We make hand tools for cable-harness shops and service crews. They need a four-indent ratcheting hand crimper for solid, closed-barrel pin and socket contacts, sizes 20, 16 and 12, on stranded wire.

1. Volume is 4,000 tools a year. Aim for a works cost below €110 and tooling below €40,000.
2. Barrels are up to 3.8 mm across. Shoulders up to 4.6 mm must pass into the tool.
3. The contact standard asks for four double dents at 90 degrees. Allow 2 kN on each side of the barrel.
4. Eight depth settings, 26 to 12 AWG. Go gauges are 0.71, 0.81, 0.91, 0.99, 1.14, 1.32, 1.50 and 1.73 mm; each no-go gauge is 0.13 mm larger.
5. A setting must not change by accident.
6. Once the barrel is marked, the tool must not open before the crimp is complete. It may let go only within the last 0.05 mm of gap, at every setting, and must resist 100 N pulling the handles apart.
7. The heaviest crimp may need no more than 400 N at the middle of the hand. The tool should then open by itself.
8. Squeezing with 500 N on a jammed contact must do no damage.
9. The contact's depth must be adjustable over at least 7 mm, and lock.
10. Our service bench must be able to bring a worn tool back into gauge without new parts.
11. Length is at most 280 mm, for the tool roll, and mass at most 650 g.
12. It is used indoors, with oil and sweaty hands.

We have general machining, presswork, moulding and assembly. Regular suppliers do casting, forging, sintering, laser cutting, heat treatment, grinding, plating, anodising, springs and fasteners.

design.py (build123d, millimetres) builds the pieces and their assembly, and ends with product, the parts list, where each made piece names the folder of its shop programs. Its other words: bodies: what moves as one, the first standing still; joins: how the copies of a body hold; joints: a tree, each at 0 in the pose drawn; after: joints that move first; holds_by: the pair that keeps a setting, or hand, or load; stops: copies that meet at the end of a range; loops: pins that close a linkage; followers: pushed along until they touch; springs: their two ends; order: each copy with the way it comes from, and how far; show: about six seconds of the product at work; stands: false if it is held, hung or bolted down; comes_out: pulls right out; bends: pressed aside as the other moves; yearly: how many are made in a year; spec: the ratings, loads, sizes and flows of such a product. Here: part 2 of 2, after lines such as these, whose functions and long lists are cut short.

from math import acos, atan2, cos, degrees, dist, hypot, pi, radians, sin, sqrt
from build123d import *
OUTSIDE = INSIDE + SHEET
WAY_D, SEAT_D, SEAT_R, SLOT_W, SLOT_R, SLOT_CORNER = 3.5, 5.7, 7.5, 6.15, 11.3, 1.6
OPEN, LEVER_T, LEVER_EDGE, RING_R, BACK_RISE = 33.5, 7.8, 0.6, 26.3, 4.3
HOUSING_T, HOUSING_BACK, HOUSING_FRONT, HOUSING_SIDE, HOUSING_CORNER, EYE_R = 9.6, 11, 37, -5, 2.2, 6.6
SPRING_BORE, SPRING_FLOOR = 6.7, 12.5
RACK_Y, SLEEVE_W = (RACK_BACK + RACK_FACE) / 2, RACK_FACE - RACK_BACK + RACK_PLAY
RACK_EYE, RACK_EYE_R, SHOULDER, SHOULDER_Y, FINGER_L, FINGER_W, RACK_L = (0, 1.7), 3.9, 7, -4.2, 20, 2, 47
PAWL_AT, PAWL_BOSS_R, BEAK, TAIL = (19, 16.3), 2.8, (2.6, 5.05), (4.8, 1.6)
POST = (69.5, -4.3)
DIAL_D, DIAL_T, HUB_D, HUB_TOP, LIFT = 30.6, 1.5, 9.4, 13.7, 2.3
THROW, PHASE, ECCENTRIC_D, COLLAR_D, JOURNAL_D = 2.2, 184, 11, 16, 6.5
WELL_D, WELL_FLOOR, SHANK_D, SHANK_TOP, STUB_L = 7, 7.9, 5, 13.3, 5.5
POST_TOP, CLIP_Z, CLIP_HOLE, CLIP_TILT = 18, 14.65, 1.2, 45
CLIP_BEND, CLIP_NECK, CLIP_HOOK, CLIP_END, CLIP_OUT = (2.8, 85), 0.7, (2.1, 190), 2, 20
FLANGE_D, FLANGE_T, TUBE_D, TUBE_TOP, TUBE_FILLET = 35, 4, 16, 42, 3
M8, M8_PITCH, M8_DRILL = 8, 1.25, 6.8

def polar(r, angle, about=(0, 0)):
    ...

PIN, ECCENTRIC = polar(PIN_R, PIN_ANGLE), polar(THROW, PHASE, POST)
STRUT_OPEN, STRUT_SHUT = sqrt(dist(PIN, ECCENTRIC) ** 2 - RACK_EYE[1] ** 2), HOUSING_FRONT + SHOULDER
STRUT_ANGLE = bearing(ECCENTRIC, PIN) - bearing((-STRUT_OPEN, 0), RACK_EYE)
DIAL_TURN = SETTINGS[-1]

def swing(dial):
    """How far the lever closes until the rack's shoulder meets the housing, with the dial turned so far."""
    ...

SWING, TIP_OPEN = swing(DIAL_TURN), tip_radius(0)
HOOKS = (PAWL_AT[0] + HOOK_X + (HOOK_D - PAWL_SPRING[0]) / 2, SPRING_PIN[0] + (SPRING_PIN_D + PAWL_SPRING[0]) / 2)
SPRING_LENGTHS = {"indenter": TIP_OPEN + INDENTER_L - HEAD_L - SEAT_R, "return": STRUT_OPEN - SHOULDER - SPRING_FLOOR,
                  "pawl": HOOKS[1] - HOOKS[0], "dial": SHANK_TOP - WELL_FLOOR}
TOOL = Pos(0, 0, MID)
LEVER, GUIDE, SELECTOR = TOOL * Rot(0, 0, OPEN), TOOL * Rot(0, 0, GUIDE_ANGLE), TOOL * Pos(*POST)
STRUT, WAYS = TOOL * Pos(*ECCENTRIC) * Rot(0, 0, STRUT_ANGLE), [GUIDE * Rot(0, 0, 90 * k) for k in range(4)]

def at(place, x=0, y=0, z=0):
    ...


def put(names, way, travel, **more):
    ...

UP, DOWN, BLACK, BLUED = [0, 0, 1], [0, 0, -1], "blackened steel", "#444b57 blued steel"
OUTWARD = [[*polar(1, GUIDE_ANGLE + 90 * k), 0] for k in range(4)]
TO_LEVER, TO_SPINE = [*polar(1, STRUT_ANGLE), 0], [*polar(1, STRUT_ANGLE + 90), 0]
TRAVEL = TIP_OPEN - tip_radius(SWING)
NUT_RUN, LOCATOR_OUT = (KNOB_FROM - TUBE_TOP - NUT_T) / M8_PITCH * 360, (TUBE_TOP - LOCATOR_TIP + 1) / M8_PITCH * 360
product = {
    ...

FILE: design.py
    "joints": [
        # the range is that of the smallest setting; in the others the stop comes up to 10 degrees earlier
        {"name": "squeeze", "type": "hinge", "on": "frame", "moves": "lever", "at": at(TOOL), "axis": DOWN, "range": [0, SWING], "after": {"select": DIAL_TURN}},
        {"name": "select", "type": "hinge", "on": "frame", "moves": "selector", "at": at(SELECTOR), "axis": UP,
         "after": {"unclip": CLIP_OUT, "lift": LIFT, "squeeze": 0}, "holds_by": ["Dial-1", "Index pin-1"]},
        {"name": "lift", "type": "slide", "on": "selector", "moves": "dial", "at": at(SELECTOR, z=OUTSIDE), "axis": UP, "range": [0, LIFT], "after": {"unclip": CLIP_OUT}},
        # the clip's hook catches behind the post, and springs aside as it is pulled
        {"name": "unclip", "type": "slide", "on": "selector", "moves": "clip", "at": at(SELECTOR, z=CLIP_Z), "axis": [-1, 0, 0], "range": [0, CLIP_OUT],
         "comes_out": True, "holds_by": ["Lock clip-1", "Selector post-1"]},
        {"name": "strut", "type": "hinge", "on": "selector", "moves": "housing", "at": at(STRUT), "axis": UP},
        {"name": "stroke", "type": "slide", "on": "housing", "moves": "rack", "at": at(STRUT, HOUSING_FRONT, RACK_Y), "axis": TO_LEVER,
         "range": [STRUT_SHUT - STRUT_OPEN, dist(PIN, POST) + THROW - dist(PIN, ECCENTRIC)]},
        {"name": "click", "type": "hinge", "on": "housing", "moves": "pawl", "at": at(STRUT, *PAWL_AT), "axis": DOWN, "range": [-45, 45]},
        {"name": "locate", "type": "screw", "on": "frame", "moves": "locator", "at": at(TOOL, z=TUBE_TOP), "axis": UP, "pitch": M8_PITCH, "range": [-NUT_RUN, LOCATOR_OUT],
         "after": {"lock": NUT_RUN}, "comes_out": True, "holds_by": ["Lock nut-1", "Locator housing-1"]},
        {"name": "lock", "type": "screw", "on": "locator", "moves": "nut", "at": at(TOOL, z=TUBE_TOP), "axis": UP, "pitch": M8_PITCH, "range": [0, NUT_RUN]},
        *[{"name": f"indent {k + 1}", "type": "slide", "on": "frame", "moves": f"indenter {k + 1}", "at": at(WAYS[k], SEAT_R), "axis": OUTWARD[k],
           "range": [-TRAVEL, 0]} for k in range(4)],
    ],
    "loops": [{"between": ["rack", "lever"], "at": at(TOOL, *PIN), "axis": UP}],
    "followers": [{"joint": "click", "between": ["Pawl-1", "Rack-1"], "toward": -1},
                  *[{"joint": f"indent {k}", "between": [f"Indenter-{k}", "Lever-1"], "toward": 1} for k in (1, 2, 3, 4)]],
    "stops": [{"joint": "squeeze", "at": 0, "between": ["Lever-1", "Stop pin-1"]}, {"joint": "squeeze", "at": SWING, "between": ["Rack-1", "Pawl housing-1"]},
              {"joint": "lift", "at": 0, "between": ["Dial-1", "Body-1"]}, {"joint": "lift", "at": LIFT, "between": ["Dial-1", "Selector post-1"]}],
    "bends": [["Lock clip-1", "Selector post-1"], ["Lock clip-1", "Dial-1"]],
    "springs": [
        {"copy": "Return spring-1", "from": ["housing", at(STRUT, SPRING_FLOOR)], "to": ["rack", at(STRUT, STRUT_OPEN - SHOULDER)]},
        # the pawl spring pulls: it is hooked through the pawl's tail and round its pin
        {"copy": "Pawl spring-1", "from": ["pawl", at(STRUT, HOOKS[0], PAWL_AT[1])], "to": ["housing", at(STRUT, HOOKS[1], PAWL_AT[1])]},
        {"copy": "Dial spring-1", "from": ["dial", at(SELECTOR, z=WELL_FLOOR)], "to": ["selector", at(SELECTOR, z=SHANK_TOP)]},
        *[{"copy": f"Indenter spring-{k + 1}", "from": ["frame", at(WAYS[k], SEAT_R)],
           "to": [f"indenter {k + 1}", at(WAYS[k], SEAT_R + SPRING_LENGTHS["indenter"])]} for k in range(4)],
    ],
    "order": [
        {"put": ["Body-1"]},
        put("Anchor-1", [0, 1, 0], 50), put("Anchor pin-1, Anchor screw-2", [0, -1, 0], 12), put("Anchor screw-1", UP, 12), put("Index pin-1", UP, 16),
        {"group": "strut", "steps": [
            {"put": ["Pawl housing-1"]}, put("Return spring-1", TO_LEVER, 45), put("Rack-1", TO_LEVER, 45), put("Pawl-1", TO_SPINE, 15),
            put("Pawl pin-1, Pawl spring pin-1", UP, 12), put("Pawl spring-1", TO_SPINE, 10)]},  # the pawl pin is turned until the beak drops at the stop
        {"group": "head", "steps": [
            {"put": ["Guide-1"]},
            *[put(f"{piece}-{k + 1}", OUTWARD[k], 20) for k in range(4) for piece in ("Indenter spring", "Indenter")],
            put("Lever-1", UP, 15), put("Thrust washer-1", DOWN, 8), put("Thrust washer-2", UP, 8),
            put("@strut", [*polar(1, STRUT_ANGLE + 180), 0], 25), put("Rack pin-1", UP, 12)]},
        put("@head", [-0.3, 1, 0], 60), put("Guide dowel-1, Guide dowel-2, Stop pin-1", UP, 20),
        put("Cover-1", DOWN, 10), put("Locator housing-1", UP, 10), put("Head screw-1, Head screw-2, Head screw-3, Head screw-4", DOWN, 25),
        put("Selector shaft-1", UP, 25), put("Retaining ring-1", [-1, 0, 0], 12), put("Dial-1", UP, 15), put("Dial spring-1", UP, 10), put("Selector post-1", UP, 20),
        put("Lock clip-1", [-1, 0, 0], CLIP_OUT),  # the gaps are now gauged, and set by the rack pin, whose slot lies clear with the handles open
        {"group": "locator", "steps": [{"put": ["Locator screw-1"]}, put("Lock nut-1", DOWN, 35)]}, put("@locator", UP, 30),
        put("Body grip-1", [1, 0, 0], 120), put("Lever grip-1", [*polar(1, OPEN), 0], 135),
    ],
    "spec": {"work": [{"drive": "squeeze", "by": "hand", "out": "indent 1", "travel": 2.2, "newtons": 2000}],
             "loads": [{"joint": "squeeze", "newtons": 500}], "size": [247, None, None], "grams": 550},
    "show": [{"move": move, "seconds": seconds} for move, seconds in (
        ({"squeeze": swing(0), "select": 0}, 1), ({"squeeze": 0, "select": 0}, 0.5),
        ({"unclip": CLIP_OUT}, 0.3), ({"lift": LIFT}, 0.2), ({"select": DIAL_TURN, "squeeze": 0}, 0.8), ({"lift": 0}, 0.2), ({"unclip": 0}, 0.3),
        ({"lock": 1080}, 0.5), ({"locate": -1080}, 0.6),
        ({"squeeze": SWING, "select": DIAL_TURN}, 1.1), ({"squeeze": 0, "select": DIAL_TURN}, 0.5))],
}
